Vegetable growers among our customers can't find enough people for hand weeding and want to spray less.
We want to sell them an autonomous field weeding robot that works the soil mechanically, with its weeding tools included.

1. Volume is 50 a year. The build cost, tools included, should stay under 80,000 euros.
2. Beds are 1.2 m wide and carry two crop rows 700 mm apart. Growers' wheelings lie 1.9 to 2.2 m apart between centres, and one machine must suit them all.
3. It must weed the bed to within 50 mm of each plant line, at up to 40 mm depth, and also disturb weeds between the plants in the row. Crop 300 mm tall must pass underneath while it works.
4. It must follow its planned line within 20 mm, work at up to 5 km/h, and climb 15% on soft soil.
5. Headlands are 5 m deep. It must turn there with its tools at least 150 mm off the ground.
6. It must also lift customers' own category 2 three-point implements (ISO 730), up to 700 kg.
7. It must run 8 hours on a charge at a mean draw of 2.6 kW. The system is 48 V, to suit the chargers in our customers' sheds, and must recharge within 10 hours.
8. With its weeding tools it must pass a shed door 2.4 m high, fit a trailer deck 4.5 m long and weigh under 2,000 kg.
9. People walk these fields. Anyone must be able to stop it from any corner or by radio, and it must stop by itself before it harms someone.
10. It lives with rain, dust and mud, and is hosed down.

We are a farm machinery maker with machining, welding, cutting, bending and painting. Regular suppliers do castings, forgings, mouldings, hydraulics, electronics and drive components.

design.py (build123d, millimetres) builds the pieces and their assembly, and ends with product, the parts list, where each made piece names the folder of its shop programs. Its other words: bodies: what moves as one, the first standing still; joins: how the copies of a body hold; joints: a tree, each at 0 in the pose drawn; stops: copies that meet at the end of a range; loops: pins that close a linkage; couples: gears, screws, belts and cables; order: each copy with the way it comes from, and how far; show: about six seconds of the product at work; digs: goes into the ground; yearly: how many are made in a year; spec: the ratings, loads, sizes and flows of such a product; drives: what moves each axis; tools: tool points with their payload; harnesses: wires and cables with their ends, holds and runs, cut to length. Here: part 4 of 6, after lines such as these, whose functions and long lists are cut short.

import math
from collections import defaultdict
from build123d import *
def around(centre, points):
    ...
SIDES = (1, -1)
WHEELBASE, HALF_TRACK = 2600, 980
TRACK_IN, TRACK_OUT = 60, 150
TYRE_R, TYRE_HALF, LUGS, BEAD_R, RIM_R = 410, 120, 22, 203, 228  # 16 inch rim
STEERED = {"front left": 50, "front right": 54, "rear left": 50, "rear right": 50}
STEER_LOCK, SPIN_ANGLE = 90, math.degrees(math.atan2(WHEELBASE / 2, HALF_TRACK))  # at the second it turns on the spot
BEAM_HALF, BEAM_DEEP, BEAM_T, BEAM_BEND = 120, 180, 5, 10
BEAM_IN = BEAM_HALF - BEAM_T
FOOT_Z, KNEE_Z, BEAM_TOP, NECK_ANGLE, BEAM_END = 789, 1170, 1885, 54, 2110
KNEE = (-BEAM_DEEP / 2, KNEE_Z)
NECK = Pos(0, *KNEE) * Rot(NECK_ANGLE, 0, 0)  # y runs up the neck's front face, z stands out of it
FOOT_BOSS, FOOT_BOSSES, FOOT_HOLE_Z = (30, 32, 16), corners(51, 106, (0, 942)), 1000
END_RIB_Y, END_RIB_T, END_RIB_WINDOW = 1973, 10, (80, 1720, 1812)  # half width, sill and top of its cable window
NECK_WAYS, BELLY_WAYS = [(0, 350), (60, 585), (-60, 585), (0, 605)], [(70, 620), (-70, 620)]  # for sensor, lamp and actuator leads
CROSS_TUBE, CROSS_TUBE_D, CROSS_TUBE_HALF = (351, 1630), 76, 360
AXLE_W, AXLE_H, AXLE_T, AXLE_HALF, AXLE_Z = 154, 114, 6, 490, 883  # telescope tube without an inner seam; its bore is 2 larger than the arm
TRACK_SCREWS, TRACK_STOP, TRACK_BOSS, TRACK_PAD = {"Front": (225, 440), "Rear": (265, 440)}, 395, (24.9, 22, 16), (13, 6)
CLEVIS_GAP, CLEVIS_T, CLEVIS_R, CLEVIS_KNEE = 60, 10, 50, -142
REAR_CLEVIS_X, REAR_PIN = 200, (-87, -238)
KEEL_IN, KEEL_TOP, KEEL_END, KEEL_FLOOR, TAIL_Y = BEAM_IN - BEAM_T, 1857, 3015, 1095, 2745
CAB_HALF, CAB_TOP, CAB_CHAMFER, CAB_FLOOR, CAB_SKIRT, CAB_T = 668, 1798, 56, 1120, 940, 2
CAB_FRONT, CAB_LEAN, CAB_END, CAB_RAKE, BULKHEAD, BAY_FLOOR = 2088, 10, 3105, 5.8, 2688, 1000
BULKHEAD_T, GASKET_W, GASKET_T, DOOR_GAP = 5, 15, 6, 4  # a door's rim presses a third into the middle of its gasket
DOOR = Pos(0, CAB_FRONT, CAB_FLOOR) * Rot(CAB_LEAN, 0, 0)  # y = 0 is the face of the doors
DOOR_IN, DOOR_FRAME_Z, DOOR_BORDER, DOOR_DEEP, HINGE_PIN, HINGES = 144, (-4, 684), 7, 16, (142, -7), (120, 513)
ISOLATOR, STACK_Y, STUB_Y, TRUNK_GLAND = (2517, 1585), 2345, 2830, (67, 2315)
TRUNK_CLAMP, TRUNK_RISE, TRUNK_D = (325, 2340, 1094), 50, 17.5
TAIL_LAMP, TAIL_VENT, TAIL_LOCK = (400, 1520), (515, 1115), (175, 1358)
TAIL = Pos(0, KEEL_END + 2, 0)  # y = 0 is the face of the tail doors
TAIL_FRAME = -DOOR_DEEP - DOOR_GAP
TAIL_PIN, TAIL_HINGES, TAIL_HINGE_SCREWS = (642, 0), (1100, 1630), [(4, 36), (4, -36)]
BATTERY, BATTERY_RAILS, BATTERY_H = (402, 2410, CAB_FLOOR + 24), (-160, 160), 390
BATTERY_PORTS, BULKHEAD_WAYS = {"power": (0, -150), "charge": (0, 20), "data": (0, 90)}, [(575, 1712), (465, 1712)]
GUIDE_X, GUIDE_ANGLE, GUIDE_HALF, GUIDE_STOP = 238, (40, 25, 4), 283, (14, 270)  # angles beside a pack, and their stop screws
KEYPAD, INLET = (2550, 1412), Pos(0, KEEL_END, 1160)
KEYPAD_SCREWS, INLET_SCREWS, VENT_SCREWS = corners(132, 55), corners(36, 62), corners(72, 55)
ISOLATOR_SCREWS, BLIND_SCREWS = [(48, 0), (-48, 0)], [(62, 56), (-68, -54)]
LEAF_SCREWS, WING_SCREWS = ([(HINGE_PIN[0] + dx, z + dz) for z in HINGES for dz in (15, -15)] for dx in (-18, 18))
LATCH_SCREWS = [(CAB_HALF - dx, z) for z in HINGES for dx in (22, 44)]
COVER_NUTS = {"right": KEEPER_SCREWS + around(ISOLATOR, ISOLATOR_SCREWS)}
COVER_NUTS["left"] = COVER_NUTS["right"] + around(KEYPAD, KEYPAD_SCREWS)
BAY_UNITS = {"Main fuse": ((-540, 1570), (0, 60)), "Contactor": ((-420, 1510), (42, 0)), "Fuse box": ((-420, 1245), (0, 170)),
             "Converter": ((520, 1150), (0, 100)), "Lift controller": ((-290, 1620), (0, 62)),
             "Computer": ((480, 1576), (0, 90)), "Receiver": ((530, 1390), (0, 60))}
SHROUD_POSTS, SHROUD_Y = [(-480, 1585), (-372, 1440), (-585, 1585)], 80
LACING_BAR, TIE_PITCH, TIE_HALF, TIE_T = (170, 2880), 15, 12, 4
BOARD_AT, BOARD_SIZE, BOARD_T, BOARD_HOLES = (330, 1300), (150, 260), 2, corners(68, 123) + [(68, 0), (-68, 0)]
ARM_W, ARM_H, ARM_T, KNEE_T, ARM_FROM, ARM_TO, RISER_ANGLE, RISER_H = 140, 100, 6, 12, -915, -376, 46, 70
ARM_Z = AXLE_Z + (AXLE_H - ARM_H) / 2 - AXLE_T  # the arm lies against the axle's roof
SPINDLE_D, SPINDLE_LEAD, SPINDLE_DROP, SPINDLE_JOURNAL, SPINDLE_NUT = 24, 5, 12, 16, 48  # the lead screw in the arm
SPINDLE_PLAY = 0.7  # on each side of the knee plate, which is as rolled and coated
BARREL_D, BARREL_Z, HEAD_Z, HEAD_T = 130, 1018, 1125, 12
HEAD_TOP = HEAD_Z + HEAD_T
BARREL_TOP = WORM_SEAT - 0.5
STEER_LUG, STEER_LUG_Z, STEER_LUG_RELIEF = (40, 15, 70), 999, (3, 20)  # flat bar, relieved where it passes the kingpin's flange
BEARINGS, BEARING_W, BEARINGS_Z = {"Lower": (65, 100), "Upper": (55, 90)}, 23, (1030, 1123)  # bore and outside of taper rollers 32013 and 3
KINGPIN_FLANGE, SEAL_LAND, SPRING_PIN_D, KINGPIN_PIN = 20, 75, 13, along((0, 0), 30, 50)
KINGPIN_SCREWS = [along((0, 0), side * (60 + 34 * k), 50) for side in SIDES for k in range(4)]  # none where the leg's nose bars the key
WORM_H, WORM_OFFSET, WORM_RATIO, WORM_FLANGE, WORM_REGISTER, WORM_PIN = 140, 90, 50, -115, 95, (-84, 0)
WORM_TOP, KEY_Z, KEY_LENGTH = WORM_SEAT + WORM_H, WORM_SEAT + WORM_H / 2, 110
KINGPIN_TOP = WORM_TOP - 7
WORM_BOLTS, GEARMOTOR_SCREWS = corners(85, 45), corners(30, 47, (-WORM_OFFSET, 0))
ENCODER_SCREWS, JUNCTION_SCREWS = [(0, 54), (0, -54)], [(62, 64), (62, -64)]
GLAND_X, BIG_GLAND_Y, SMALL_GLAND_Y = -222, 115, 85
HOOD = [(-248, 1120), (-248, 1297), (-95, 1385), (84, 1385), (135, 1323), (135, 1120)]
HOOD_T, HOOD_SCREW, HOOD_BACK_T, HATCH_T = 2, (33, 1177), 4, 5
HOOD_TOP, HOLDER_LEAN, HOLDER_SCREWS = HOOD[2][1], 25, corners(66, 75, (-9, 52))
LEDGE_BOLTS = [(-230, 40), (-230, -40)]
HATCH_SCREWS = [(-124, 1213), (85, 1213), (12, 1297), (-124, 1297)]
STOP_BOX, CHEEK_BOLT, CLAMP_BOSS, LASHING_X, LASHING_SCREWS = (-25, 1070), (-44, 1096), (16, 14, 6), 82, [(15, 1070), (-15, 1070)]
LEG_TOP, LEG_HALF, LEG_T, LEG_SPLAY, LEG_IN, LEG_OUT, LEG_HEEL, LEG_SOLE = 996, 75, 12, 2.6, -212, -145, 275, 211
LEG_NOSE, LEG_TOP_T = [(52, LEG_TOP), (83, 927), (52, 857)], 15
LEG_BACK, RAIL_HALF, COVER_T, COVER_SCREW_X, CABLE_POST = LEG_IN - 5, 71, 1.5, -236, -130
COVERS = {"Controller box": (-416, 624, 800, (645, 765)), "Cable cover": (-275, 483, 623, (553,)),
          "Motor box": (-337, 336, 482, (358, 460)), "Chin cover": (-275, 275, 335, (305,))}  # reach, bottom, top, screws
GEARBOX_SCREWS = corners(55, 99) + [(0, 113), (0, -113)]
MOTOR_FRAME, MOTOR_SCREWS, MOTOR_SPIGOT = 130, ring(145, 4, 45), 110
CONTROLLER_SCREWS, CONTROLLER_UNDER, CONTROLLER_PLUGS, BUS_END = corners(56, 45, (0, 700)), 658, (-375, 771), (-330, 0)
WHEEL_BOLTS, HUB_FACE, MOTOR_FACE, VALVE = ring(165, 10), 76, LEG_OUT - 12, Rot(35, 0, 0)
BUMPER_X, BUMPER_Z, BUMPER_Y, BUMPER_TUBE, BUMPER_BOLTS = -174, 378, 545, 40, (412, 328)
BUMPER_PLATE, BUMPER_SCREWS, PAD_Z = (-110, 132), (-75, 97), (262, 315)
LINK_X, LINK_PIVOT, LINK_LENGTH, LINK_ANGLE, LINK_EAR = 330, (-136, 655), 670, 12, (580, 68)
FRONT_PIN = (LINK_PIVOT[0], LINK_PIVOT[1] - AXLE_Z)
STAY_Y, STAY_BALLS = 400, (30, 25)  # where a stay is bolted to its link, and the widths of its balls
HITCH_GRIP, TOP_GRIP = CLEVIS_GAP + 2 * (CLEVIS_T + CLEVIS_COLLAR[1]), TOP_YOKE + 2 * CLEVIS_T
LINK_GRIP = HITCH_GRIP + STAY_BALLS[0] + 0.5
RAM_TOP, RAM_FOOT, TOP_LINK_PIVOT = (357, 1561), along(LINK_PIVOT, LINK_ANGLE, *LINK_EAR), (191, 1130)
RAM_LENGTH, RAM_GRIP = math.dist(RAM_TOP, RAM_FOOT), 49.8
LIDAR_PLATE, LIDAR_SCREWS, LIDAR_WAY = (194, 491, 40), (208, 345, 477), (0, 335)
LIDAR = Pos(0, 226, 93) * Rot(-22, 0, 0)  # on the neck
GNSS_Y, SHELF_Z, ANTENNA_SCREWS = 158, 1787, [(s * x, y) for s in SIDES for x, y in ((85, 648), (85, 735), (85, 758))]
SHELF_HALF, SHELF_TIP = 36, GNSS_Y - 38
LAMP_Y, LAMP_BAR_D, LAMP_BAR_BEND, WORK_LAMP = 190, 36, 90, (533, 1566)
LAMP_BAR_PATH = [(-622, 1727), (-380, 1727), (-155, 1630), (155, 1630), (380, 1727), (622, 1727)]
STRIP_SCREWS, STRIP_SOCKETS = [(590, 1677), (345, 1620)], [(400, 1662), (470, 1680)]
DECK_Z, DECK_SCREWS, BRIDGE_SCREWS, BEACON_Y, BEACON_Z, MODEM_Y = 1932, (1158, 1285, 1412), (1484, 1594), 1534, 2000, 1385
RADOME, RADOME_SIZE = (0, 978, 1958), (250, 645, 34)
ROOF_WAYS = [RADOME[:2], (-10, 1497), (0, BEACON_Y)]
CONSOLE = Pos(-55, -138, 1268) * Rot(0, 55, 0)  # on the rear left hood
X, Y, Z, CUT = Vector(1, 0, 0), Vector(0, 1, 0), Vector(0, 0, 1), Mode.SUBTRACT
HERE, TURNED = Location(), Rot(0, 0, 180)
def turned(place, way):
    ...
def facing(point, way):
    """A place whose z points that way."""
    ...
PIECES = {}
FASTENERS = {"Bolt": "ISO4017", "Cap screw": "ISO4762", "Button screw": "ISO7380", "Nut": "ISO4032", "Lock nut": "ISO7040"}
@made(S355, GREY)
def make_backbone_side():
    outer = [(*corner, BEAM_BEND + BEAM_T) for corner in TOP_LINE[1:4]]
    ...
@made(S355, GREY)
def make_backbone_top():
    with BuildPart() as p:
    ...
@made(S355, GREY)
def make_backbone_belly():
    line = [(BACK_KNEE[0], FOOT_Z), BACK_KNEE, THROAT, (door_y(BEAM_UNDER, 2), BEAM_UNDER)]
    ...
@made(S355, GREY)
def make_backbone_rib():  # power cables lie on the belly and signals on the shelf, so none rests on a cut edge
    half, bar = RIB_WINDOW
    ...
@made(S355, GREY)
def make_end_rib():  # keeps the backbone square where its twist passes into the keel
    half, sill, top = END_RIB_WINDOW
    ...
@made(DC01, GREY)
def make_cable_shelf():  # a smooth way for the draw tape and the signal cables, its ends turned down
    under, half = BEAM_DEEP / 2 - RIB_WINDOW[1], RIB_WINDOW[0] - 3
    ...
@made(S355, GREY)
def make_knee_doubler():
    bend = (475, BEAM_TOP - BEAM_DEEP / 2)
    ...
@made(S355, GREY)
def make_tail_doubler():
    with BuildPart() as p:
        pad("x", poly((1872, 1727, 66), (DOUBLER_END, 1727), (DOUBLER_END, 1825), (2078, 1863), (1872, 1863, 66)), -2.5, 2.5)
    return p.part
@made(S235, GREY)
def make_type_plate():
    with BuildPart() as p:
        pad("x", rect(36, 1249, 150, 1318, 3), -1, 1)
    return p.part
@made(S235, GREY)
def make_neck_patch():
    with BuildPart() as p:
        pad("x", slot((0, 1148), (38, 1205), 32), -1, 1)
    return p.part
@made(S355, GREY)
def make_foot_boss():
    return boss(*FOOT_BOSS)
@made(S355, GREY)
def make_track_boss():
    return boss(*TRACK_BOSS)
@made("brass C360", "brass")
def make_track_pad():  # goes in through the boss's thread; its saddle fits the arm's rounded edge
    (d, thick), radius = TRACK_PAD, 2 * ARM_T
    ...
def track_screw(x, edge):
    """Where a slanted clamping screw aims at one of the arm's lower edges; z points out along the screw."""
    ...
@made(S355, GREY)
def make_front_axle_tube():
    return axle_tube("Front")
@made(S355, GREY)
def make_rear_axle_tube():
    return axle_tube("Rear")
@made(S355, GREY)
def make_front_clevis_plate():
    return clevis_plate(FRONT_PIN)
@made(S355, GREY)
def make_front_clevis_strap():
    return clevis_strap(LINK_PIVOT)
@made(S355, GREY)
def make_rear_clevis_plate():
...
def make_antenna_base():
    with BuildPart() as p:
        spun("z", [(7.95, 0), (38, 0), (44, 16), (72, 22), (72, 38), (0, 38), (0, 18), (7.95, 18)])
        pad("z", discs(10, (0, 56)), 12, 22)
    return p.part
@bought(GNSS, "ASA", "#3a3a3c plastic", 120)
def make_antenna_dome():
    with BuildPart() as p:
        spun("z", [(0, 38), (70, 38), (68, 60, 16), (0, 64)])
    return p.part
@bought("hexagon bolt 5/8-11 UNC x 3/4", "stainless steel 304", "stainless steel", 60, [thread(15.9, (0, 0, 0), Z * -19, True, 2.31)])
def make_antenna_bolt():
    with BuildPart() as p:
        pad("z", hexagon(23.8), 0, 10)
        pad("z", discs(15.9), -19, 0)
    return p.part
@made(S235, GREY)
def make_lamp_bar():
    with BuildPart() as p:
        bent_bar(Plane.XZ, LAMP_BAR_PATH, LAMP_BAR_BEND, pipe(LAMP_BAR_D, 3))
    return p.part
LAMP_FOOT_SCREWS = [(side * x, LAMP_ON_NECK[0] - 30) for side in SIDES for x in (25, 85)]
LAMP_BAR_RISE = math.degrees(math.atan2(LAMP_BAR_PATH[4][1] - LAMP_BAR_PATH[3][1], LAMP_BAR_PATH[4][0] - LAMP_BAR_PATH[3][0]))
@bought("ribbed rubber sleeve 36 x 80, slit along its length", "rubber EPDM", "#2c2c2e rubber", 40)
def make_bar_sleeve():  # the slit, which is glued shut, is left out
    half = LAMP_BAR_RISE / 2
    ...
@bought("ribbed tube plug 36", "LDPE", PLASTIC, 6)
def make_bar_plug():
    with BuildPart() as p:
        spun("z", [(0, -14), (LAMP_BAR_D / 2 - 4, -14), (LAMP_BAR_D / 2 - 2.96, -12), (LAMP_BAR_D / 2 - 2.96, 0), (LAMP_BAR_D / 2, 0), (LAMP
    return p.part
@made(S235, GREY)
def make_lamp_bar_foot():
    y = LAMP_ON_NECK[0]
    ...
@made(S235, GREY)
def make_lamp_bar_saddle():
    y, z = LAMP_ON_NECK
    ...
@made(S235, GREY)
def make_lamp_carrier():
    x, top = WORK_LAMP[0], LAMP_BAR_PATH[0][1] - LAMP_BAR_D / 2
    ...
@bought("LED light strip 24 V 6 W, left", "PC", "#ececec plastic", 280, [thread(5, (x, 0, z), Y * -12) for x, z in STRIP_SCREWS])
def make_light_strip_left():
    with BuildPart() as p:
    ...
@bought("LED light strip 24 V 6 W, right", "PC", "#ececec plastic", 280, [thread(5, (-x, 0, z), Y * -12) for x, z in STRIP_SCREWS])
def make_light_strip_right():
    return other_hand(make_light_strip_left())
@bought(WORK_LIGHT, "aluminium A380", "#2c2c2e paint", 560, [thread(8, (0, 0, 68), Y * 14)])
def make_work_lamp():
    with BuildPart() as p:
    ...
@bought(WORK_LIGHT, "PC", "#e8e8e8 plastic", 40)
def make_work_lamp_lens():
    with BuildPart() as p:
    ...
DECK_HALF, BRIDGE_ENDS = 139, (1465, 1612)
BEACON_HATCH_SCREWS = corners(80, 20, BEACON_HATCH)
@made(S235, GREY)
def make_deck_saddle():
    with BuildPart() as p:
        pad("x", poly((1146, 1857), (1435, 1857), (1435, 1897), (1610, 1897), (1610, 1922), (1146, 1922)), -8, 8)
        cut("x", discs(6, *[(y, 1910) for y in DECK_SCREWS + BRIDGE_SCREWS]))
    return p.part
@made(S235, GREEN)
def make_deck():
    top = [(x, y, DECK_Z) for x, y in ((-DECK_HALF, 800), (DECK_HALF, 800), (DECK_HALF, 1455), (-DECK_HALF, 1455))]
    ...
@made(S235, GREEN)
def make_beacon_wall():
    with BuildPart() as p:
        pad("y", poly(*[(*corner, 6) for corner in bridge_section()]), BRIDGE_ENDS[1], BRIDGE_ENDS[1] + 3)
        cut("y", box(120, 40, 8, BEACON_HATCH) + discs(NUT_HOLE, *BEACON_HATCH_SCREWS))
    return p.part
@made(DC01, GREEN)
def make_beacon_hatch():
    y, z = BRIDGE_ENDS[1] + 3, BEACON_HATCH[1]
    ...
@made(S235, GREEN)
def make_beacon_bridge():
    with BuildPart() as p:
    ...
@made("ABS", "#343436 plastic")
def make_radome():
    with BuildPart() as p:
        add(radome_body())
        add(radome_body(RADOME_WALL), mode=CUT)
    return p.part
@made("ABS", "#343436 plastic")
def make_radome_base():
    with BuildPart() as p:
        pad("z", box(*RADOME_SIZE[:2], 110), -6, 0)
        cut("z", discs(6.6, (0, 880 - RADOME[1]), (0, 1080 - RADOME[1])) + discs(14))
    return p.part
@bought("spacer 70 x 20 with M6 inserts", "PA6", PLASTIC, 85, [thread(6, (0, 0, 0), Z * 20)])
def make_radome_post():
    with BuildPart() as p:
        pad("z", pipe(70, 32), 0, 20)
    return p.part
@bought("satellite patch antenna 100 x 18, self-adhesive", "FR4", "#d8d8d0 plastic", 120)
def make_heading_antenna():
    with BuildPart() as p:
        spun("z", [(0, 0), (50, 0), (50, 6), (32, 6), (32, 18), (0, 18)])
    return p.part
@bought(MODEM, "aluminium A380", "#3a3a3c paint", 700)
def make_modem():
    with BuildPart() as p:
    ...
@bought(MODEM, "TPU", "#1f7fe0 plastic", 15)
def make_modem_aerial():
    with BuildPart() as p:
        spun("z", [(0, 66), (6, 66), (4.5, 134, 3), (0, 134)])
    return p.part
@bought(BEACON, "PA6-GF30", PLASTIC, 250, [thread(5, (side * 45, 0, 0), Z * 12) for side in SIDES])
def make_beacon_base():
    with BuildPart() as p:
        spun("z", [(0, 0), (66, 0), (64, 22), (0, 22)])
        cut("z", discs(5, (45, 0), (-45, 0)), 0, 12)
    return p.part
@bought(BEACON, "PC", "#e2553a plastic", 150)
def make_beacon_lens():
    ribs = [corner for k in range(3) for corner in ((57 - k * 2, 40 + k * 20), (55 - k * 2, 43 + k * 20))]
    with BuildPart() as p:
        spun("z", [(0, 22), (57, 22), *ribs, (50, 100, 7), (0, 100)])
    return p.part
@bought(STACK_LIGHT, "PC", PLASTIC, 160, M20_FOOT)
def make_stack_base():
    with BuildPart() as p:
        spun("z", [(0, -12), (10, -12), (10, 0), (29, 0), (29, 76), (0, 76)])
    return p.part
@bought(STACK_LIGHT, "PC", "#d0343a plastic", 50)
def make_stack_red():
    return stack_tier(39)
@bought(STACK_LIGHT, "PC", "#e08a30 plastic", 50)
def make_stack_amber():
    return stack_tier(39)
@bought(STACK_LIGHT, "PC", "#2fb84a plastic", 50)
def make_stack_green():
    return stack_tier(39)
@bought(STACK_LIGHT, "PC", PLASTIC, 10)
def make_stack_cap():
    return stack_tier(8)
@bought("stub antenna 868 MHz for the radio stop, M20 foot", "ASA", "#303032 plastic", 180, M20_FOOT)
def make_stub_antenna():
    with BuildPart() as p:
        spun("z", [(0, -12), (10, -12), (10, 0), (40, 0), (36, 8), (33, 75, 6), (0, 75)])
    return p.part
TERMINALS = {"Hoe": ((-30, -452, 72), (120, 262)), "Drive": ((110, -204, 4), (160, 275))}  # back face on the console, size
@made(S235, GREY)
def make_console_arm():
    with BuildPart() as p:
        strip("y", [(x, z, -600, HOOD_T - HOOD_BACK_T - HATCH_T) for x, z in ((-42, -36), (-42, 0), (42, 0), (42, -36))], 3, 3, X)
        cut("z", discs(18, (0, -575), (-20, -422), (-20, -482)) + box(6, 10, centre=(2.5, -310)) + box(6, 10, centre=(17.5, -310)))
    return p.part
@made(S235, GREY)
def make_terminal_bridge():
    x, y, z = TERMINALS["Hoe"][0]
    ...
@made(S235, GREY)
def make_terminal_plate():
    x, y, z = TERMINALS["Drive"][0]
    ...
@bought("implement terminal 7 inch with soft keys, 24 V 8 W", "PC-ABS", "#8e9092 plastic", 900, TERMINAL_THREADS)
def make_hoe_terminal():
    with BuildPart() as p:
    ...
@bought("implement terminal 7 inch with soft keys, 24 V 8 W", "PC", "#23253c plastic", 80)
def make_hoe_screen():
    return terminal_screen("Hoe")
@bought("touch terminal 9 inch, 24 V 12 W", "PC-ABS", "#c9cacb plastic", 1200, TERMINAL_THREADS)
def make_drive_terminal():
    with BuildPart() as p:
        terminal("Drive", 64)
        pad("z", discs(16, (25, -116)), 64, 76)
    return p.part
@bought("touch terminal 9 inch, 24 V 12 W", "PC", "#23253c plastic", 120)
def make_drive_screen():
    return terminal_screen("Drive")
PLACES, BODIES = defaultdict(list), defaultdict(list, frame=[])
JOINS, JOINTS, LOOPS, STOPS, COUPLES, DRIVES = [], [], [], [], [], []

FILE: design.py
class Bench:
    """A sub-assembly in its own frame. It keeps each copy's place, body, joins and step of the order."""

    def __init__(self, name, body="frame", at=HERE):
        self.name, self.body, self.at, self.steps = name, body, at, []

    def on(self, place=HERE, body=None):
        """The same sub-assembly, seen from another frame or for another body."""
        view = Bench(self.name, body or self.body, self.at * place)
        view.steps = self.steps
        return view

    def aside(self, name, body=None, place=HERE):
        return Bench(name, body or self.body, self.at * place)

    def point(self, *p):
        return [round(v, 4) for v in (self.at * Pos(*p)).position]

    def way(self, v):
        return [round(c, 6) for c in turned(self.at, Vector(v).normalized())]

    def path(self, *moves):
        return [[round(c, 4) for c in turned(self.at, Vector(move))] for move in moves]

    def copy(self, piece, place, body=None):
        kind, _, size = piece.rpartition(" ")
        if kind in FASTENERS:
            PIECES[piece] = {"bought": f"{FASTENERS[kind]} {size}"}
        PLACES[piece].append(self.at * place)
        name = f"{piece}-{len(PLACES[piece])}"
        BODIES[body or self.body].append(name)
        return name

    def step(self, names, way, far, **more):
        self.steps.append({"put": names, **({"from": self.way(way), "travel": far} if way and self.steps else {}), **more})

    def put(self, piece, place=HERE, way=Z, far=100, how=None, **joins):
        name = self.copy(piece, place)
        self.step([name], way, far, **(how or {}))
        join(name, **joins)
        return name

    def unit(self, parts, way=Z, far=100, **how):
        """The parts of one bought unit, each (piece, place) or (piece, place, body), in one step."""
        names = [self.copy(*part) for part in parts]
        self.step(names, way, far, **how)
        return names

    def screws(self, piece, points, way, far=0):
        """Screws or nuts that bear at the points and come from that way."""
        length = piece.partition("x")[2]
        return self.unit([(piece, facing(p, way)) for p in points], way, far or int(length or 20) + 10)

    def bolt_through(self, d, length, point, half, way=X):
        """A bolt and its lock nut through a pack that reaches half to each side of the point."""
        self.screws(f"Bolt M{d}x{length}", [Vector(point) + way * half], way)
        self.screws(f"Lock nut M{d}", [Vector(point) - way * half], -way)

    def set_screw(self, d, length, tip, way, face):
        """A bolt whose tip bears at a point, and its jam nut on the face that lies so far out."""
        self.screws(f"Nut M{d}", [Vector(tip) + way * face], way)
        return self.screws(f"Bolt M{d}x{length}", [Vector(tip) + way * length], way)[0]

    def press_nuts(self, sheet, points, way):
        """Nuts that are pressed into the back of a sheet, which faces that way."""
        for nut in self.screws("Press nut M5", points, way, 8):
            join(nut, press=sheet)

    def nutted(self, piece, place, points, back):
        """A sheet with its press nuts, set aside. Points and back are in the sheet's own frame."""
        b = self.aside(f"{piece.lower()} {len(PLACES[piece]) + 1}", place=place)
        sheet = b.put(piece)
        b.press_nuts(sheet, points, back)
        return b, sheet

    def fit(self, group, way=Z, far=300, **how):
        first = not self.steps
        self.steps.append({"group": group.name, "steps": group.steps})
        self.step(["@" + group.name], None if first else way, far, **how)

    def joint(self, name, on, moves, point=(0, 0, 0), axis=X, kind="hinge", **more):
        JOINTS.append({"name": name, "type": kind, "on": on, "moves": moves, "at": self.point(*point), "axis": self.way(axis), **more})

    def loop(self, a, b, point):
        LOOPS.append({"between": [a, b], "at": self.point(*point), "axis": self.way(X)})


def join(name, **joins):
    for kind, others in joins.items():
        JOINS.extend([name, other, kind] for other in ([others] if isinstance(others, str) else others))


def either(side):
    """Turns a piece that is symmetric about its own y = 0 to the other side of the robot."""
    return HERE if side > 0 else TURNED


def across(x, point, side):
    """A place on a cross pin whose z points to that side and whose x points up."""
    return Plane((x, *point), x_dir=Z, z_dir=X * side).location


def pinned(bench, piece, x, point, side, grip, *further):
    place = across(x, point, side)
    bench.put(piece, place, X * -side, grip + 30)
    end = bench.on(place * Pos(0, 0, grip + 4.5))
    pin = end.put("Linch pin", way=None, how={"path": end.path(X * 60, *further)})
    end.put("Linch ring", far=60, snap=pin)


RIBS = [NECK * Pos(0, 150, -BEAM_DEEP / 2), NECK * Pos(0, 450, -BEAM_DEEP / 2)] + [Pos(0, y, BEAM_TOP - BEAM_DEEP / 2) for y in (700, 1200, 1700)]
TIE_BARS = [(2200, 1770), (2640, 1740), (2640, 1200), (2640, 1600)]


def weld_axle(b, which, at, x, pin, plates):
    """Slides an axle through its two plates, and the clevises over its ends."""
    axle = b.on(at)
    tube = axle.put(f"{which} axle tube", way=X, far=700, weld=plates)
    inner = []
    for side in SIDES:
        cheek = lambda k, **joins: axle.put(f"{which} clevis plate", Pos(side * (x + k * (CLEVIS_GAP + CLEVIS_T) / 2), 0, 0), X * side, 400, **joins)
        nuts = lambda far: [axle.put("Track boss", track_screw(side * far, edge) * Pos(0, 0, 1), (0, edge, -1), 20, weld=tube) for edge in SIDES]
        for far in (far for far in TRACK_SCREWS[which] if far < x - CLEVIS_GAP):
            nuts(far)
        inner.append(cheek(-1, weld=tube))
        strap = axle.put(f"{which} clevis strap", Pos(side * x, 0, 0), weld=inner[-1])
        for k, plate in zip(SIDES, (cheek(1, weld=[tube, strap]), inner[-1])):  # welded on a mandrel
            axle.put("Clevis boss", across(side * (x + k * HITCH_GRIP / 2), pin, -side * k), X * side * k, 30, weld=plate)
        for far in (far for far in TRACK_SCREWS[which] if far > x + CLEVIS_GAP):
            nuts(far)
        axle.put("Track boss", facing((side * TRACK_STOP, 0, AXLE_T - AXLE_H / 2), -Z), -Z, 20, weld=tube)
    return inner


def weld_chassis(b):
    """Backbone, keel, axles and cabinets: MAG welded in a jig, then powder coated as one."""
    sides = {-1: b.put("Backbone side", Pos(BEAM_T / 2 - BEAM_HALF, 0, 0))}
    top = b.put("Backbone top", way=X, weld=sides[-1])
    belly = b.put("Backbone belly", way=X, weld=sides[-1])
    spine = b.aside("ribs")
    shelf = spine.put("Cable shelf")
    ribs = [spine.on(place).put("Backbone rib", way=None, how={"path": spine.on(place).path(Z * -25, Y * far)}, weld=shelf) for place, far in zip(RIBS[2:], (1300, 800, 300))]
    b.fit(spine, X, 260)
    for rib in ribs + [b.put("Backbone rib", place, X, 260) for place in RIBS[:2]]:
        join(rib, weld=[sides[-1], top, belly])
    keel = b.aside("keel")
    keels = {-1: keel.put("Keel plate", Pos(BEAM_T / 2 - BEAM_IN, 0, 0))}
    roof, sheet = keel.nutted("Keel roof", HERE, [(INLET * Pos(x, -4, z)).position for x, z in INLET_SCREWS], -Y)
    keel.fit(roof, X, 100)
    join(sheet, weld=keels[-1])
    between = [sheet] + [keel.put(name, place, X, weld=keels[-1]) for name, place in [("Keel belly", HERE), ("Tow plate", Pos(0, TAIL_Y, 0))] + [("Tie bar", Pos(0, *spot)) for spot in TIE_BARS]]
    end_rib = keel.put("End rib", Pos(0, END_RIB_Y, 0), X, weld=keels[-1])
    keels[1] = keel.put("Keel plate", Pos(BEAM_IN - BEAM_T / 2, 0, 0), X, weld=[*between, end_rib])
    b.fit(keel, X)
    join(keels[-1], weld=sides[-1])
    join(top, weld=[between[0], *keels.values()])  # all round, against rain
    sides[1] = b.put("Backbone side", Pos(BEAM_HALF - BEAM_T / 2, 0, 0), X, weld=[top, belly, keels[1]])
    join(end_rib, weld=[top, belly, *sides.values()])  # from behind, while the keel's front is open
    for side in SIDES:
        for name, t in (("Knee doubler", 5), ("Tail doubler", 5), ("Type plate", 2), ("Neck patch", 2)):
            b.put(name, Pos(side * (BEAM_HALF + t / 2), 0, 0), X * side, weld=sides[side])
    front, sheet = b.nutted("Keel front", HERE, [(DOOR * Pos(side * x, 3, z)).position for side in SIDES for x, z in LEAF_SCREWS], turned(DOOR, Y))
    b.fit(front, (0, -1, -1), 100)
    join(sheet, weld=[*keels.values(), belly])
    tube = b.put("Cross tube", Pos(0, *CROSS_TUBE), X, 520, weld=list(sides.values()))
    for side in SIDES:
        for x in (LINK_X - RAM_GRIP / 2 + 4, LINK_X + RAM_GRIP / 2 - 4):
            b.put("Actuator lug", Pos(side * x, *CROSS_TUBE), X * side, weld=tube)
        b.put("Cross tube cap", Pos(side * (CROSS_TUBE_HALF + 2), *CROSS_TUBE), X * side, weld=tube)
        b.put("Top link lug", Pos(side * (TOP_GRIP / 2 - 5), 0, 0), (0, 1, -0.5), weld=belly)
        b.on(NECK).put("Lidar rail", Pos(side * (BEAM_HALF - 3), 0, 0), weld=sides[side])
        b.put("Deck saddle", Pos(side * (BEAM_HALF + 8), 0, 0), X * side, weld=sides[side])
    for x, z in FOOT_BOSSES:
        b.put("Foot boss", facing((x, KNEE[0], z), -Y), -Y, weld=top)
    inner = weld_axle(b, "Front", Pos(0, 0, AXLE_Z), LINK_X, FRONT_PIN, list(sides.values()))
    b.put("Clevis brace", Pos(0, LINK_PIVOT[0], 716), -Y, weld=inner)
    weld_axle(b, "Rear", Pos(0, WHEELBASE, AXLE_Z) * TURNED, REAR_CLEVIS_X, REAR_PIN, list(keels.values()))
    for side, hand in zip(SIDES, ("left", "right")):
        over = Rot(0, 90 - 90 * side, 0)
        wall = b.put(f"Bulkhead {hand}", Pos(0, BULKHEAD, 0), weld=keels[side])
        floor = b.put("Cabinet floor", Pos(0, 0, CAB_FLOOR + 2) * over, X * side, weld=[keels[side], wall])
        for x in BATTERY_RAILS:
            b.put("Battery rail", Pos(side * BATTERY[0] + x, BATTERY[1], BATTERY[2] - 10), weld=floor)
        for s in SIDES:
            lip = b.on(Pos(side * BATTERY[0] + s * GUIDE_X, BULKHEAD - GUIDE_HALF, CAB_FLOOR + 4 + GUIDE_ANGLE[0]))
            guide = lip.put("Battery guide", either(s) * Rot(0, 180, 0), weld=floor)
            lip.put("Weld nut M10", Pos(-s * GUIDE_STOP[0], -GUIDE_STOP[1], 0), weld=guide)
        bay = b.put("Bay floor", Pos(0, 0, BAY_FLOOR - 1) * over, X * side, weld=[keels[side], wall])
        frame = b.put("Bay frame", TAIL * Pos(0, TAIL_FRAME - BULKHEAD_T / 2, 0) * either(side), Y, weld=[keels[side], bay])
        bar = b.put("Lacing bar", Pos(side * LACING_BAR[0], LACING_BAR[1], 0), weld=bay)
        cover, sheet = b.nutted(f"Cabinet cover {hand}", HERE, [(side * (CAB_HALF - CAB_T), *spot) for spot in COVER_NUTS[hand]], X * -side)
        for nut in cover.screws("Weld nut M10", [(side * (CAB_HALF - CAB_T), *spot) for spot in around(ISOLATOR, BLIND_SCREWS)], X * -side):
            join(nut, weld=sheet)
        b.fit(cover, (side, 0, 1), 200)
        join(sheet, weld=[keels[side], f"Tail doubler-{1 + (side < 0)}", wall, floor, bay, frame, bar])
        b.on(DOOR).put("Door frame", Pos(0, DOOR_DEEP + DOOR_GAP + CAB_T / 2, 0) * either(side), X * side, 600, weld=[keels[side], floor, sheet])


def build_leg(corner, name):
    """The welded leg with its wheel gearbox, motor and controller."""
    b = corner.aside(f"{name} leg", f"{name} leg", Rot(0, 0, STEERED[name]))
    wheel, rotor = f"{name} wheel", f"{name} wheel rotor"
    first = b.put("Leg cheek", cheek_place(-1))
    between = [b.put(piece, place, way, weld=first) for piece, place, way in (("Leg web", HERE, Y), ("Leg top", Pos(0, 0, LEG_TOP), Y), ("Leg nose", HERE, Y), ("Leg shoe", HERE, -Z))]
    join(between[0], weld=between[2:])
    join(between[1], weld=between[2])
    b.put("Cable post", Pos(CABLE_POST, 0, 0), Y, weld=between[1:3])
    second = b.put("Leg cheek", cheek_place(1), Y, weld=between)
    back = b.put("Leg back", way=-X, weld=[first, second])
    for side in SIDES:
        b.put("Cover rail", Pos(0, side * (RAIL_HALF - 2.5), 0), -X, weld=back)
    b.put("Spring pin", Pos(*KINGPIN_PIN, LEG_TOP - 12), press=between[1])
    axle, motor = b.on(Pos(0, 0, TYRE_R)), b.on(Pos(MOTOR_FACE, 0, TYRE_R))
    _, hub, sun, *_ = axle.unit([("Wheel gearbox", HERE), ("Wheel hub", HERE, wheel), ("Wheel sun", HERE, rotor),
                                 ("Hub bearing", Pos(-39.95, 0, 0)), ("Hub bearing", Pos(18, 0, 0)), ("Hub seal", Pos(54, 0, 0) * TURNED)], X)
    axle.screws("Cap screw M12x25", [(LEG_OUT + 13, y, z) for y, z in GEARBOX_SCREWS], X)
    stator, shaft, *_ = motor.unit([("Wheel motor stator", HERE), ("Wheel motor rotor", HERE, rotor), ("Wheel brake", HERE), ("Wheel encoder", HERE)], -X, 200)
    motor.screws("Cap screw M8x25", [(-12, y, z) for y, z in MOTOR_SCREWS], -X)
    b.put("Wheel controller", way=-X)
    b.screws("Cap screw M5x12", [(LEG_BACK - 6, y, z) for y, z in CONTROLLER_SCREWS], -X)
    b.screws("Bus terminator" if name.startswith("front") else "Socket plug", [(*BUS_END, CONTROLLER_UNDER)], -Z)
    forward = X if name.endswith("left") else -X
    axle.joint(wheel, b.body, wheel, axis=forward)
    axle.joint(rotor, b.body, rotor, axis=forward)
    COUPLES.append({"follows": rotor, "drive": wheel, "ratio": 84, "between": [sun, hub], "unit": True})
    DRIVES.append({"joint": wheel, "by": [stator, shaft], "rated": 740, "peak": 1500, "speed": 214, "brake": True})
    return b


def build_corner(robot, name):
    """A sliding arm with its steering head and leg, as it is put into the axle."""
    side, hand = CORNER_SIDES[name]
    b = robot.aside(f"{name} corner", f"{name} corner", corner_place(name))
    steer, worm, spindle = f"{name} steering", f"{name} worm", f"{name} track screw"
    # With the axle on a jack and the clamps slack, a ratchet on the lead screw runs the corner in or out. It pushes 12 from the slide's axis, so nothing cocks:
    # the hanging corner needs 1.0 kN, and 1.7 kN or 6 Nm at the widest track
    b.joint(f"{name} track", "frame", b.body, (ARM_TO - 200, 0, ARM_Z), kind="slide", range=[-TRACK_IN, TRACK_OUT])
    track = JOINTS[-1]
    b.joint(steer, b.body, f"{name} leg", (0, 0, 1070), Z, range=[-STEER_LOCK - STEERED[name], STEER_LOCK - STEERED[name]])
    arm = b.put("Corner arm", Pos(0, 0, ARM_Z))
    knee = b.put("Knee plate", Pos(ARM_TO, 0, ARM_Z), X, weld=arm)
    riser = b.put("Riser", RISER, X, weld=knee)
    front = name.startswith("front")
    if front:
        b.put("Clamp boss", clamp_seat(hand), Y * hand, weld=riser)
    plate = b.put("Head plate", Pos(0, 0, HEAD_Z), weld=riser)
    barrel = b.put("Steering barrel", Pos(0, 0, BARREL_Z), -Z, weld=plate)
    b.put("Steering lug", Pos(-BARREL_D / 2, 0, STEER_LUG_Z), -Z, weld=barrel)
    for s in SIDES:
        b.put("Head cheek", Pos(0, s * (BARREL_D / 2 + 2.5), 0), Y * s, weld=[plate, barrel, riser])
    lashing = b.aside(f"{name} lashing block")
    block = lashing.put("Lashing block")
    for nut in lashing.screws("Weld nut M10", [(LASHING_X - 4, *spot) for spot in LASHING_SCREWS], -X):
        join(nut, weld=block)
    b.fit(lashing, X, 100)
    join(block, weld=barrel)
    b.put("Hood tab", Pos(HOOD[5][0] - HOOD_T, 0, 0), weld=plate)

    b.screws("Bolt M10x16", [(LASHING_X, *spot) for spot in LASHING_SCREWS], X)
    b.screws("Bolt M10x16", [(CHEEK_BOLT[0], -hand * (BARREL_D / 2 + 5), CHEEK_BOLT[1])], Y * -hand)
    jack = b.on(Pos(ARM_TO, 0, ARM_Z - SPINDLE_DROP), spindle)
    lead_screw, lead_nut = jack.unit([("Track spindle", HERE), ("Track nut", Pos(TRACK_STOP - HALF_TRACK - ARM_TO, 0, 0), "frame")], -X, 580)
    jack.screws("Washer", [(SPINDLE_PLAY, 0, 0)], X, 70)
    jack.screws("Lock nut M12", [(SPINDLE_PLAY + 2.5, 0, 0)], X, 70)
    turns = [360 * far / SPINDLE_LEAD for far in track["range"]]
    jack.joint(spindle, b.body, spindle, (-KNEE_T / 2, 0, 0), range=turns)
    COUPLES.append({"follows": track["name"], "drive": spindle, "ratio": SPINDLE_LEAD / 360, "between": [lead_nut, lead_screw], "unit": True})
    b.put("Arm plug", Pos(ARM_FROM, 0, ARM_Z), -X, press=arm)
    leg = build_leg(b, name)
    turning = b.on(Rot(0, 0, STEERED[name]), leg.body)
    b.put("Circlip", Pos(0, 0, BEARINGS_Z[1] - BEARING_W), snap=barrel)
    for which, z, way in zip(BEARINGS, BEARINGS_Z, (-Z, Z)):
        place = facing((0, 0, z), -way)
        cup, _ = b.unit([(f"{which} cup", place), (f"{which} cone", place, leg.body)], way)
        join(cup, press=barrel)
    b.put("Kingpin seal", Pos(0, 0, BARREL_Z + 1), -Z, press=barrel)  # keeps the greased lower cone in, as in a wheel hub
    turning.put("Kingpin", Pos(0, 0, LEG_TOP), -Z, 280)
    turning.put("Kingpin nut", Pos(0, 0, BEARINGS_Z[1]), far=180)
    b.put("Centring ring", Pos(0, 0, BARREL_TOP), far=180)
    b.put("Spring pin", Pos(*WORM_PIN, HEAD_Z), press=plate)
    turning.put("Kingpin key", Pos(0, 0, KEY_Z), X, 30)
    turning.put("Encoder magnet", Pos(0, 0, KINGPIN_TOP))
    b.fit(leg, -Z)
    turning.screws("Cap screw M12x30", [(x, y, LEG_TOP - LEG_TOP_T) for x, y in KINGPIN_SCREWS], -Z, 170)

    case = Pos(0, 0, KEY_Z) * Rot(90 - 90 * hand, 0, 0)  # turned over on a right-hand corner
    _, worm_wheel, screw = b.unit([("Steering gearbox", case), ("Steering worm wheel", Pos(0, 0, KEY_Z) * Rot(0, 0, STEERED[name]), leg.body), ("Steering worm", case * WORM, worm)], far=180)
    b.screws("Cap screw M10x140", [(x, y, WORM_TOP - 11) for x, y in WORM_BOLTS], Z)
    drive = b.on(case * WORM * Pos(WORM_FLANGE, 0, 0))
    motor = drive.unit([("Steering motor", HERE), ("Steering motor shaft", HERE, worm)], -X)
    b.on(case).screws("Cap screw M6x16", [(WORM_FLANGE - 8, y, z) for y, z in GEARMOTOR_SCREWS], -X)
    lid = b.on(Pos(0, 0, WORM_TOP))
    lid.put("Steering encoder")
    lid.screws("Cap screw M5x12", [(x, y, 4) for x, y in ENCODER_SCREWS], Z)
    lid.put("Junction box")
    lid.screws("Cap screw M5x60", [(x, y, 50) for x, y in JUNCTION_SCREWS], Z)
    for pieces, y in ((("Big gland", "Big gland"), BIG_GLAND_Y), (("Small gland", "Conduit gland"), SMALL_GLAND_Y)):
        b.unit([(piece, facing((GLAND_X, s * hand * y, HEAD_Z), -Z)) for piece, s in zip(pieces, SIDES)], -Z, 30)
    stop = b.on(Pos(STOP_BOX[0], hand * (BARREL_D / 2 + 47), STOP_BOX[1]))
    stop.unit([("Stop box", HERE), ("Stop button", HERE)], Y * hand)
    stop.screws("Cap screw M5x90", [(0, hand * 42, z) for z in (28, -28)], Y * hand)
    drive.joint(worm, b.body, worm, (100, 0, 0))
    COUPLES.append({"follows": worm, "drive": steer, "ratio": WORM_RATIO, "between": [screw, worm_wheel], "unit": True})
    DRIVES.append({"joint": steer, "by": motor, "rated": 440, "peak": 900, "speed": 60})

    if front:
        b.put("Trunk clamp", clamp_seat(hand), Y * hand, 30)
    robot.fit(b, X * side, 480)
    axle = robot.on(Pos(0, 0, AXLE_Z) if front else Pos(0, WHEELBASE, AXLE_Z) * TURNED)
    pin = axle.screws("Bolt M16x45", [(hand * TRACK_STOP, 0, AXLE_T - AXLE_H / 2 - TRACK_BOSS[1])], -Z)[0]
    for clamp in (axle.on(track_screw(hand * x, edge)) for x in TRACK_SCREWS["Front" if front else "Rear"] for edge in SIDES):
        saddle = clamp.put("Track pad", far=30)
        clamp.set_screw(16, 35, (0, 0, TRACK_PAD[1]), Z, TRACK_BOSS[1] + 1 - TRACK_PAD[1])
    track["holds_by"] = [saddle, arm]
    STOPS.extend({"joint": spindle, "at": end, "between": [arm, pin]} for end in turns)


def bumper_clip_place(hand):
    return Pos(BUMPER_PLATE[0] - 8, -hand * (BUMPER_Y - BUMPER_TUBE / 2), BUMPER_Z + BUMPER_TUBE / 2)


def build_wheel(robot, name):
    """Wheel and bumper of one leg."""
    side, hand = CORNER_SIDES[name]
    leg = robot.on(leg_place(name), f"{name} leg")
    wheel = leg.aside(f"{name} wheel", f"{name} wheel", Pos(0, 0, TYRE_R))
    rim = wheel.put("Rim")
    wheel.put("Tyre", either(side), X, 260, press=rim)  # levered over the flange through the well, and seated by its air
    wheel.put("Rim reflector", VALVE * Pos(HUB_FACE + 8, -120, 0), X, 30, glue=rim)
    leg.fit(wheel, X)
    leg.on(Pos(0, 0, TYRE_R), wheel.body).screws("Bolt M12x25", [(HUB_FACE + 8, y, z) for y, z in WHEEL_BOLTS], X)

    b, out, which = leg.aside(f"{name} bumper"), Y * -hand, "left" if hand > 0 else "right"
    foot = b.put("Bumper foot", cheek_place(-hand, LEG_T / 2 + 4))
    arm = b.put(f"Bumper arm {which}", Pos(BUMPER_X, 0, BUMPER_Z), out, weld=foot)
    bar = b.put("Bumper bar", Pos(0, -hand * (BUMPER_Y - BUMPER_TUBE / 2), BUMPER_Z) * Rot(90 - 90 * hand, 0, 0), X, weld=arm)
    b.put("Bumper clip", bumper_clip_place(hand), glue=bar)
    b.put(f"Bumper plate {which}", Pos(out * BUMPER_Y), out)
    for x in BUMPER_SCREWS:
        b.bolt_through(8, 55, (x, -hand * (BUMPER_Y - 18.5), BUMPER_Z), 21.5, out)
    b.put("Bumper pad", Pos(sum(BUMPER_PLATE) / 2, -hand * (BUMPER_Y + 3), 0) * either(hand), out)
    b.screws("Button screw M6x12", [(x, -hand * BUMPER_Y, sum(PAD_Z) / 2) for x in BUMPER_SCREWS], -out)
    leg.fit(b, out, 100)
    leg.on(cheek_place(-hand, LEG_T / 2 + 8)).screws("Cap screw M10x20", [(BUMPER_X, 0, z) for z in BUMPER_BOLTS], out)


def close_corner(robot, name):
    """The covers of a leg, and the hood."""
    side, hand = CORNER_SIDES[name]
    leg = robot.on(leg_place(name), f"{name} leg")
    for piece, (*_, screws) in COVERS.items():
        if piece == "Controller box":
            b = leg.aside(f"{name} controller box")
            wrap = b.put(piece)
            for s in SIDES:
                b.put("Controller box side", Pos(0, s * (RAIL_HALF + COVER_T / 2), 0), Y * s, weld=wrap)
            b.put("Controller lid", weld=wrap)
            leg.fit(b, -X, 220)
        else:
            leg.put(piece, way=-X, far=220)
        for s in SIDES:
            leg.screws("Button screw M5x8", [(COVER_SCREW_X, s * (RAIL_HALF + COVER_T), z) for z in screws], Y * s)
    corner, which = robot.on(corner_place(name), f"{name} corner"), name.split()[0]
    b = corner.aside(f"{name} hood")
    wrap = b.put(f"Hood {name}")
    if name == "rear left":
        b.press_nuts(wrap, [(x, y, HOOD_TOP - HOOD_T) for x, y in HOLDER_SCREWS], -Z)
    b.put("Hood ledge", Pos(0, 0, HEAD_TOP), -Z, weld=wrap)
    for end, piece in enumerate(("nose", "back")):
        place = hood_end_place(which, end)
        place = Pos(0, hand * place.position.Y, place.position.Z) * Rot(hand * place.orientation.X, 0, 0)
        sheet = b.put(f"{which.capitalize()} hood {piece}", place, Y * hand * (1 if end else -1), weld=wrap)
    if which == "rear":
        b.press_nuts(sheet, [(x, place.position.Y - hand * HOOD_BACK_T / 2, z) for x, z in HATCH_SCREWS], Y * -hand)
    corner.fit(b)
    corner.screws("Cap screw M8x12", [(HOOD[5][0], -side * HOOD_SCREW[0], HOOD_SCREW[1])], X)
    corner.unit([("Bolt M6x20", facing((x, y, HEAD_Z), -Z)) for x, y in LEDGE_BOLTS], None, path=corner.path(Z * -28, X * -60, Y * -700 * hand))
    if which == "rear":
        back = hood_end_place(which, 1).position.Y + HOOD_BACK_T / 2
        hatch = corner.aside(f"{name} hatch")
        plate = hatch.put("Hood hatch", Pos(0, hand * (back + HATCH_T / 2), 0))
        if side > 0:
            corner.put("Remote holder")
            corner.screws("Cap screw M5x10", [(x, y, HOOD_TOP + 3) for x, y in HOLDER_SCREWS], Z)
            build_console(hatch.on(Pos(0, -0.05, 0) * CONSOLE), plate)
        corner.fit(hatch, Y * hand, 50)
        corner.screws("Button screw M5x16", [(x, hand * (back + HATCH_T), z) for x, z in HATCH_SCREWS], Y * hand)


def build_console(b, plate):
    arm = b.put("Console arm", way=-Y, weld=plate)
    b.put("Terminal bridge", weld=arm)
    b.put("Terminal plate", weld=arm)
    for which, deep, t in (("Hoe", 52, 3), ("Drive", 64, 4)):
        seat = b.on(Pos(*TERMINALS[which][0]))
        seat.unit([(f"{which} terminal", HERE), (f"{which} screen", Pos(0, 0, deep))])
        seat.screws("Button screw M5x12", [(10, y, -t) for y in (30, -30)], -Z)


BAY = Pos(0, BULKHEAD + BULKHEAD_T, 0)
BOARD = BAY * Plane((BOARD_AT[0], 15, BOARD_AT[1]), x_dir=-X, z_dir=Y).location


def isolator_studs(side):
    return [(side * (CAB_HALF - 36.5), ISOLATOR[0] + dy, ISOLATOR[1]) for dy in (17, -17)]


def fit_electrics(robot):
    b = robot.on(BAY)
    for name, ((x, z), _) in BAY_UNITS.items():
        b.put(name, Pos(x, 0, z), Y, 350)
        b.screws("Cap screw M5x10", [(x, 4, z) for x, z in bay_screws(name)], Y)
    (x0, z0), (x1, z1), (_, z2) = (BAY_UNITS[name][0] for name in ("Main fuse", "Contactor", "Fuse box"))
    b.put("Fuse busbar", Pos(x0, 50, z0 - 30), Y, 300)
    b.put("Feed busbar", Pos(x1, 50, z1 - 30) * Rot(0, 90, 0), Y, 300)
    b.screws("Terminal nut", [(x0, 55, z0 + 30), (x0, 55, z0 - 30), (x1, 55, z1 + 30), (x1, 55, z1 - 30), (x1, 55, z2 + 125), (x1 - 55, 55, z2 + 125)], Y)
    b.screws("Shroud post", [(x, 0, z) for x, z in SHROUD_POSTS], Y)
    b.screws("Bulkhead grommet", [(side * x, -BULKHEAD_T / 2, z) for side in SIDES for x, z in BULKHEAD_WAYS], Y)
    board = robot.on(BOARD)
    board.unit([("Board spacer", Pos(x, y, -15)) for x, y in BOARD_HOLES], far=30)
    board.put("Safety board", far=330)
    board.screws("Cap screw M4x8", [(x, y, BOARD_T) for x, y in BOARD_HOLES], Z)
    y, z = ISOLATOR
    for side in SIDES:
        robot.put("Isolator", Pos(side * CAB_HALF, y, z) * either(side), X * side)
        robot.screws("Button screw M5x12", [(side * (CAB_HALF + 6), *spot) for spot in around(ISOLATOR, ISOLATOR_SCREWS)], X * side)
        robot.screws("Terminal nut", isolator_studs(side), X * -side)
        robot.screws("Button screw M10x16", [(side * CAB_HALF, *spot) for spot in around(ISOLATOR, BLIND_SCREWS)], X * side)
        robot.put("Big gland", facing((side * TRUNK_GLAND[0], TRUNK_GLAND[1], KEEL_FLOOR - 3), -Z), -Z, 30)
        robot.put("Foot grommet", Pos(side * (BEAM_HALF - BEAM_T / 2), 0, FOOT_HOLE_Z) * either(side), X * side, press=f"Backbone side-{1 + (side > 0)}")
        robot.put("Trunk clamp", Pos(side * TRUNK_CLAMP[0], TRUNK_CLAMP[1], CAB_FLOOR), -Z, 30)
        robot.screws("Lock nut M6", [(side * TRUNK_CLAMP[0], TRUNK_CLAMP[1], CAB_FLOOR + 4)], Z)
        robot.put("Gland nut", Pos(side * TRUNK_GLAND[0], TRUNK_GLAND[1], KEEL_FLOOR), None, how={"path": [[0, 0, 250], [side * 300, 0, 0], [0, -500, 0]]})
    robot.put("Keypad", Pos(CAB_HALF, *KEYPAD), X)
    robot.screws("Button screw M5x8", [(CAB_HALF + 3, *spot) for spot in around(KEYPAD, KEYPAD_SCREWS)], X)
    robot.put("Charge inlet", INLET, Y)
    robot.on(INLET).screws("Button screw M5x16", [(x, 6, z) for x, z in INLET_SCREWS], Y)
    stack = robot.on(Pos(0, STACK_Y, KEEL_TOP))
    stack.unit([("Stack base", HERE)] + [(f"Stack {tier}", Pos(0, 0, 76 + 39 * k)) for k, tier in enumerate(("red", "amber", "green", "cap"))])
    robot.put("Stub antenna", Pos(0, STUB_Y, KEEL_TOP))

def fit_sensors(robot):
    neck = robot.on(NECK)
    neck.unit([("Neck grommet", Pos(*spot, -BEAM_T / 2)) for spot in NECK_WAYS], far=20)
    neck.unit([("Belly grommet", Pos(*spot, BEAM_T / 2 - BEAM_DEEP)) for spot in BELLY_WAYS], -Z, 20)
    robot.unit([("Neck grommet", Pos(*spot, BEAM_TOP - BEAM_T / 2)) for spot in ROOF_WAYS], far=20)
    robot.on(DOOR).put("Slot plug", way=-Y, far=20, glue="Keel front-1")
    b = robot.aside("lamp bar")
    foot = b.put("Lamp bar foot", NECK)
    saddles = [b.on(NECK).put("Lamp bar saddle", Pos(side * 50, 0, 0), weld=foot) for side in SIDES]
    lamps = b.on(Pos(0, LAMP_Y, 0))
    bar = lamps.put("Lamp bar", way=turned(NECK, Z), weld=saddles)
    for side in SIDES:
        lamps.put("Lamp carrier", either(side), -Z, weld=bar)
    for side, hand in zip(SIDES, ("left", "right")):
        for (x, z), roll in zip(LAMP_BAR_PATH[3:5], (0, 180)):
            lamps.put("Bar sleeve", either(side) * Pos(x, 0, z) * Rot(0, roll - LAMP_BAR_RISE / 2, 0), None, how={"in_place": "opened"}, glue=bar)
        lamps.put("Bar plug", facing((side * LAMP_BAR_PATH[-1][0], 0, LAMP_BAR_PATH[-1][1]), X * side), X * side, press=bar)
        lamps.put(f"Light strip {hand}", Pos(0, -1.5, 0), -Y)
        lamps.screws("Button screw M5x12", [(side * x, 1.5, z) for x, z in STRIP_SCREWS], Y)
        lamp = lamps.on(Pos(side * WORK_LAMP[0], 1.5, WORK_LAMP[1]))
        lamp.unit([("Work lamp", HERE), ("Work lamp lens", HERE)], Y)
        lamp.screws("Button screw M8x16", [(0, -3, 68)], -Y)
    neck.fit(b)
    neck.screws("Cap screw M5x10", [(x, y, 5) for x, y in LAMP_FOOT_SCREWS], Z)

    b = neck.aside("lidar")
    plate = b.put("Lidar plate")
    for side in SIDES:
        b.put("Lidar cheek", Pos(side * 77.5, 0, 0), weld=plate)
    b.put("Sheet grommet", Pos(*LIDAR_WAY, LIDAR_PLATE[2] - 1.5), far=20)
    b.unit([("Lidar base", LIDAR), ("Lidar head", LIDAR)], far=150)
    for side in SIDES:
        b.on(LIDAR).screws("Button screw M6x12", [(side * 79, y, 14) for y in (0, 48)], X * side)
    neck.fit(b)
    for side in SIDES:
        neck.screws("Button screw M6x10", [(side * (BEAM_HALF + 3), y, 16) for y in LIDAR_SCREWS], X * side)

    b = robot.aside("antenna bracket")
    plate = b.put("Antenna plate", NECK)
    gussets = [b.put("Antenna gusset", Pos(side * (SHELF_HALF - 1.5), 0, 0), -Y, weld=plate) for side in SIDES]
    b.put("Antenna shelf", weld=gussets)
    b.put("Sheet grommet", Pos(0, GNSS_Y + 56, SHELF_Z - 1.5), far=20)
    neck.fit(b, far=30)
    neck.screws("Button screw M5x8", [(x, y, 3) for x, y in ANTENNA_SCREWS], Z)
    shelf = robot.on(Pos(0, GNSS_Y, SHELF_Z))
    shelf.unit([("Antenna base", HERE), ("Antenna dome", HERE)])
    shelf.put("Antenna bolt", facing((0, 0, -3), -Z), -Z, 40)

    b = robot.aside("deck")
    posts = [(0, y, DECK_Z) for y in (880, 1080)]
    b.press_nuts(b.put("Deck"), [(side * 90, MODEM_Y, DECK_Z - 3) for side in SIDES], -Z)
    b.put("Sheet grommet", Pos(*RADOME[:2], DECK_Z - 1.5), far=20)
    b.unit([("Radome post", Pos(*spot)) for spot in posts])
    b.screws("Button screw M6x12", [(x, y, z - 3) for x, y, z in posts], -Z)
    base = b.put("Radome base", Pos(*RADOME))
    b.screws("Cap screw M6x16", [(x, y, RADOME[2]) for x, y, _ in posts], Z)
    b.put("Heading antenna", Pos(*RADOME), glue=base)
    b.put("Radome", Pos(*RADOME) * Pos(0, 0, 0.1), glue=base)
    b.unit([("Modem", Pos(0, MODEM_Y, DECK_Z)), ("Modem aerial", Pos(-58, MODEM_Y, DECK_Z))])
    b.screws("Cap screw M5x12", [(side * 90, MODEM_Y, DECK_Z + 4) for side in SIDES], Z)
    robot.fit(b)
    b = robot.aside("beacon")
    wall = b.put("Beacon wall")
    b.press_nuts(wall, [(x, BRIDGE_ENDS[1], z) for x, z in BEACON_HATCH_SCREWS], -Y)
    b.put("Beacon bridge", way=-Y, weld=wall)
    b.put("Beacon hatch", way=Y)
    b.screws("Button screw M5x10", [(x, BRIDGE_ENDS[1] + 5, z) for x, z in BEACON_HATCH_SCREWS], Y)
    b.on(Pos(0, BEACON_Y, BEACON_Z)).unit([("Beacon base", HERE), ("Beacon lens", HERE)])
    b.screws("Button screw M5x12", [(side * 45, BEACON_Y, BEACON_Z - 3) for side in SIDES], -Z)
    robot.fit(b)
    for side in SIDES:
        robot.screws("Button screw M6x12", [(side * DECK_HALF, y, 1910) for y in DECK_SCREWS + BRIDGE_SCREWS], X * side)


def fit_batteries(robot):
    for side in SIDES:
        pack = robot.on(Pos(side * BATTERY[0], *BATTERY[1:]))
        pack.put("Battery", way=-Y, far=700)
        pack.screws("Bolt M8x25", [(x, -260, 12) for x in BATTERY_RAILS], Z)
        robot.screws("Bolt M10x25", [(side * BATTERY[0] + s * (GUIDE_X - GUIDE_STOP[0]), BULKHEAD - GUIDE_HALF - GUIDE_STOP[1], CAB_FLOOR + 12 + GUIDE_ANGLE[0]) for s in SIDES], Z)


def fit_tail_door(tail, side, hand, frame):
    body, lock, over = f"{hand} tail door", f"{hand} tail lock", Rot(0, 90 - 90 * side, 0)
    tail.put("Tail gasket", Pos(0, TAIL_FRAME + GASKET_T / 2, 0) * either(side), Y, 150, glue=frame)
    b = tail.aside(body, body)
    door = b.put(f"Tail door {hand}")
    hinges = [Pos(side * TAIL_PIN[0], TAIL_PIN[1], z) * over for z in TAIL_HINGES]
    for place in hinges:
        stand, knuckle = b.unit([("Hinge stand", place, "frame"), ("Hinge knuckle", place)], X * side)
        join(knuckle, weld=door)
    b.press_nuts(door, [(side * u, -CAB_T, v) for u, v in around(TAIL_VENT, VENT_SCREWS)], -Y)
    x, z = TAIL_LAMP
    for piece in ("Tail lamp", "Reflector"):
        b.put(f"{piece} {hand}", Pos(side * x, 0, z), Y, glue=door)  # bedded in sealant
    b.screws("Button screw M5x12", [(side * (x + 80), -CAB_T, z + 105), (side * (x - 100), -CAB_T, z - 40)], -Y)
    b.put("Vent", Pos(side * TAIL_VENT[0], 0, TAIL_VENT[1]), Y)
    b.screws("Button screw M5x16", [(side * x, 8, z) for x, z in around(TAIL_VENT, VENT_SCREWS)], Y)
    seat = b.on(Pos(side * TAIL_LOCK[0], 0, TAIL_LOCK[1]) * over)
    housing, _ = seat.unit([("Lock housing", HERE), ("Lock barrel", HERE, lock)], Y, 50)
    join(housing, snap=door)
    cam = seat.on(body=lock).put("Lock cam", way=-Y, far=30)
    seat.on(body=lock).screws("Bolt M6x10", [(0, CAM_SEAT - 4, 0)], -Y)
    seat.joint(lock, body, lock, axis=Y)
    tail.fit(b, None, path=tail.path(X * 12 * side, Y * 150))
    for place in hinges:
        tail.on(place).screws("Button screw M5x10", [(u, TAIL_FRAME + 5, v) for u, v in TAIL_HINGE_SCREWS], Y)
    tail.joint(body, "frame", body, hinges[0].position, Z * -side, range=[0, 90], holds_by=[cam, frame], after={lock: 90})
    STOPS.append({"joint": body, "at": 90, "between": [knuckle, stand]})


def close_cabinets(robot):
    bay = robot.on(BAY * Pos(0, SHROUD_Y, 0))
    bay.put("Busbar shroud", way=Y, far=260)
    bay.screws("Button screw M5x10", [(x, 2, z) for x, z in SHROUD_POSTS], Y)
    caps = [cap for side in SIDES for cap in robot.screws("Stud cap", isolator_studs(side), X * -side)]
    for k, cap in enumerate(caps, len(PLACES["Terminal nut"]) - len(caps) + 1):
        join(cap, press=f"Terminal nut-{k}")
    for side, hand in zip(SIDES, ("left", "right")):
        fit_tail_door(robot.on(TAIL), side, hand, f"Bay frame-{1 + (side < 0)}")
        front, body = robot.on(DOOR), f"{hand} door"
        front.put("Door gasket", Pos(0, DOOR_DEEP + DOOR_GAP - GASKET_T / 2, 0) * either(side), -Y, glue=f"Door frame-{1 + (side < 0)}")
        door = front.on(body=body)
        door.fit(door.nutted(f"Door {hand}", HERE, [(side * x, CAB_T, z) for x, z in WING_SCREWS + LATCH_SCREWS], Y)[0], -Y, 100)
        x, y = HINGE_PIN
        for z in HINGES:
            over = Rot(0, 90 - 90 * side, 0)
            front.unit([("Hinge leaf", Pos(side * x, y, z) * over), ("Hinge wing", Pos(side * x, y, z) * over, body)], -Y)
            front.screws("Button screw M5x12", [(side * (x - 18), -5, z + dz) for dz in (15, -15)], -Y)
            door.screws("Button screw M5x8", [(side * (x + 18), -5, z + dz) for dz in (15, -15)], -Y)
            keeper = front.put("Latch keeper", Pos(side * CAB_HALF, 95, z) * over, X * side)
            front.screws("Button screw M5x8", [(side * (CAB_HALF + 2), 95, z + dz) for dz in (17, -17)], X * side)
            latch = door.put("Door latch", Pos(side * CAB_HALF, 0, z) * over, X * side)
            door.screws("Button screw M5x8", [(side * (CAB_HALF - dx), -4, z) for dx in (22, 44)], -Y)
        front.joint(body, "frame", body, (side * x, y, HINGES[0]), Z * -side, range=[0, 91], holds_by=[latch, keeper], after={"lift": -13})


def slope(a, b):
    return math.degrees(math.atan2(b[1] - a[1], b[0] - a[0]))


def ram_place(side):
    return Pos(side * LINK_X, *RAM_FOOT) * Rot(slope(RAM_FOOT, RAM_TOP) - 90, 0, 0)


def fit_lift(robot):
    grip = HITCH_GRIP
    for side, hand in zip(SIDES, ("left", "right")):
        x, link, case, rod = side * LINK_X, f"{hand} link", f"{hand} actuator", f"{hand} actuator rod"
        b = robot.aside(link, link, Pos(x, *LINK_PIVOT) * Rot(LINK_ANGLE, 0, 0))
        bar = b.put("Lower link")
        for y, way in ((0, -Y), (LINK_LENGTH, Y)):
            eye, _ = b.unit([("Link eye", Pos(0, y, 0)), ("Link ball", Pos(0, y, 0))], way)
            join(eye, weld=bar)
        b.put("Link reflector", facing((side * 10, 515, 0), X * side), X * side, glue=bar)
        b.put("Link stay", Rot(0, 90 - 90 * side, 0), X * -side)
        b.screws("Bolt M20x45", [(-side * (10 + STAY_BALLS[1]), STAY_Y, 0)], X * -side)
        robot.fit(b, -Z)
        head = x + side * (grip / 2 - LINK_GRIP)
        pinned(robot, "Hitch pin", head, LINK_PIVOT, side, LINK_GRIP)
        robot.put("Eye bolt", across(head - side * 10, LINK_PIVOT, -side), X * -side, 30)
        pinned(robot, "Clevis pin", side * (REAR_CLEVIS_X - grip / 2), (WHEELBASE - REAR_PIN[0], AXLE_Z + REAR_PIN[1]), side, grip)
        ram, top = robot.on(ram_place(side), case), Pos(0, 0, RAM_LENGTH)
        tube, piston, *_ = ram.unit([("Actuator tube", HERE), ("Actuator rod", HERE, rod), ("Actuator cap", HERE), ("Actuator motor", top), ("Actuator eye", top)], None,
                                    path=[[0, -90, 0], [side * 90, 0, 0], [0, 700, 0], [side * 500, 0, 0]])
        for body, eye in (("frame", RAM_TOP), (rod, RAM_FOOT)):
            robot.on(body=body).screws("Shoulder screw", [(x + side * RAM_GRIP / 2, *eye)], X * side, 80)
            robot.on(body=body).screws("Washer", [(x + side * (RAM_GRIP / 2 - 50), *eye)], X * -side)
            robot.on(body=body).screws("Lock nut M12", [(x + side * (RAM_GRIP / 2 - 52.5), *eye)], X * -side)
        robot.joint("lift" if side > 0 else link, "frame", link, (x, *LINK_PIVOT), **({"range": [-25, 2]} if side > 0 else {}))
        robot.joint(case, "frame", case, (x, *RAM_TOP))
        ram.joint(rod, case, rod, (0, 0, 200), -Z, "slide", range=[-25, 275])
        robot.loop(rod, link, (x, *RAM_FOOT))
        if side > 0:  # both actuators together: 2 x 10 kN on a lever of 560 or more
            DRIVES.append({"joint": "lift", "by": [tube, piston], "rated": 11200, "peak": 11200, "speed": 3, "brake": True})
    robot.put("Check chain", Pos(0, *LINK_PIVOT), None, how={"in_place": "opened"}, linked=["Eye bolt-1", "Eye bolt-2"])


def tool_hub(b, name, on):
    """A sealed hub whose shell turns on a joint of that name."""
    b.unit([("Tool spindle", HERE), ("Tool hub", HERE, name)], -Z, 30)
    b.joint(name, on, name, (0, 0, -30), Z)
    return b.on(Pos(0, 0, -60), name)


def lock_socket(b):
    b.put("Cap screw M10x16", Pos(0, 0, 31), None, how={"path": b.path(Z * 100, X * 150)})
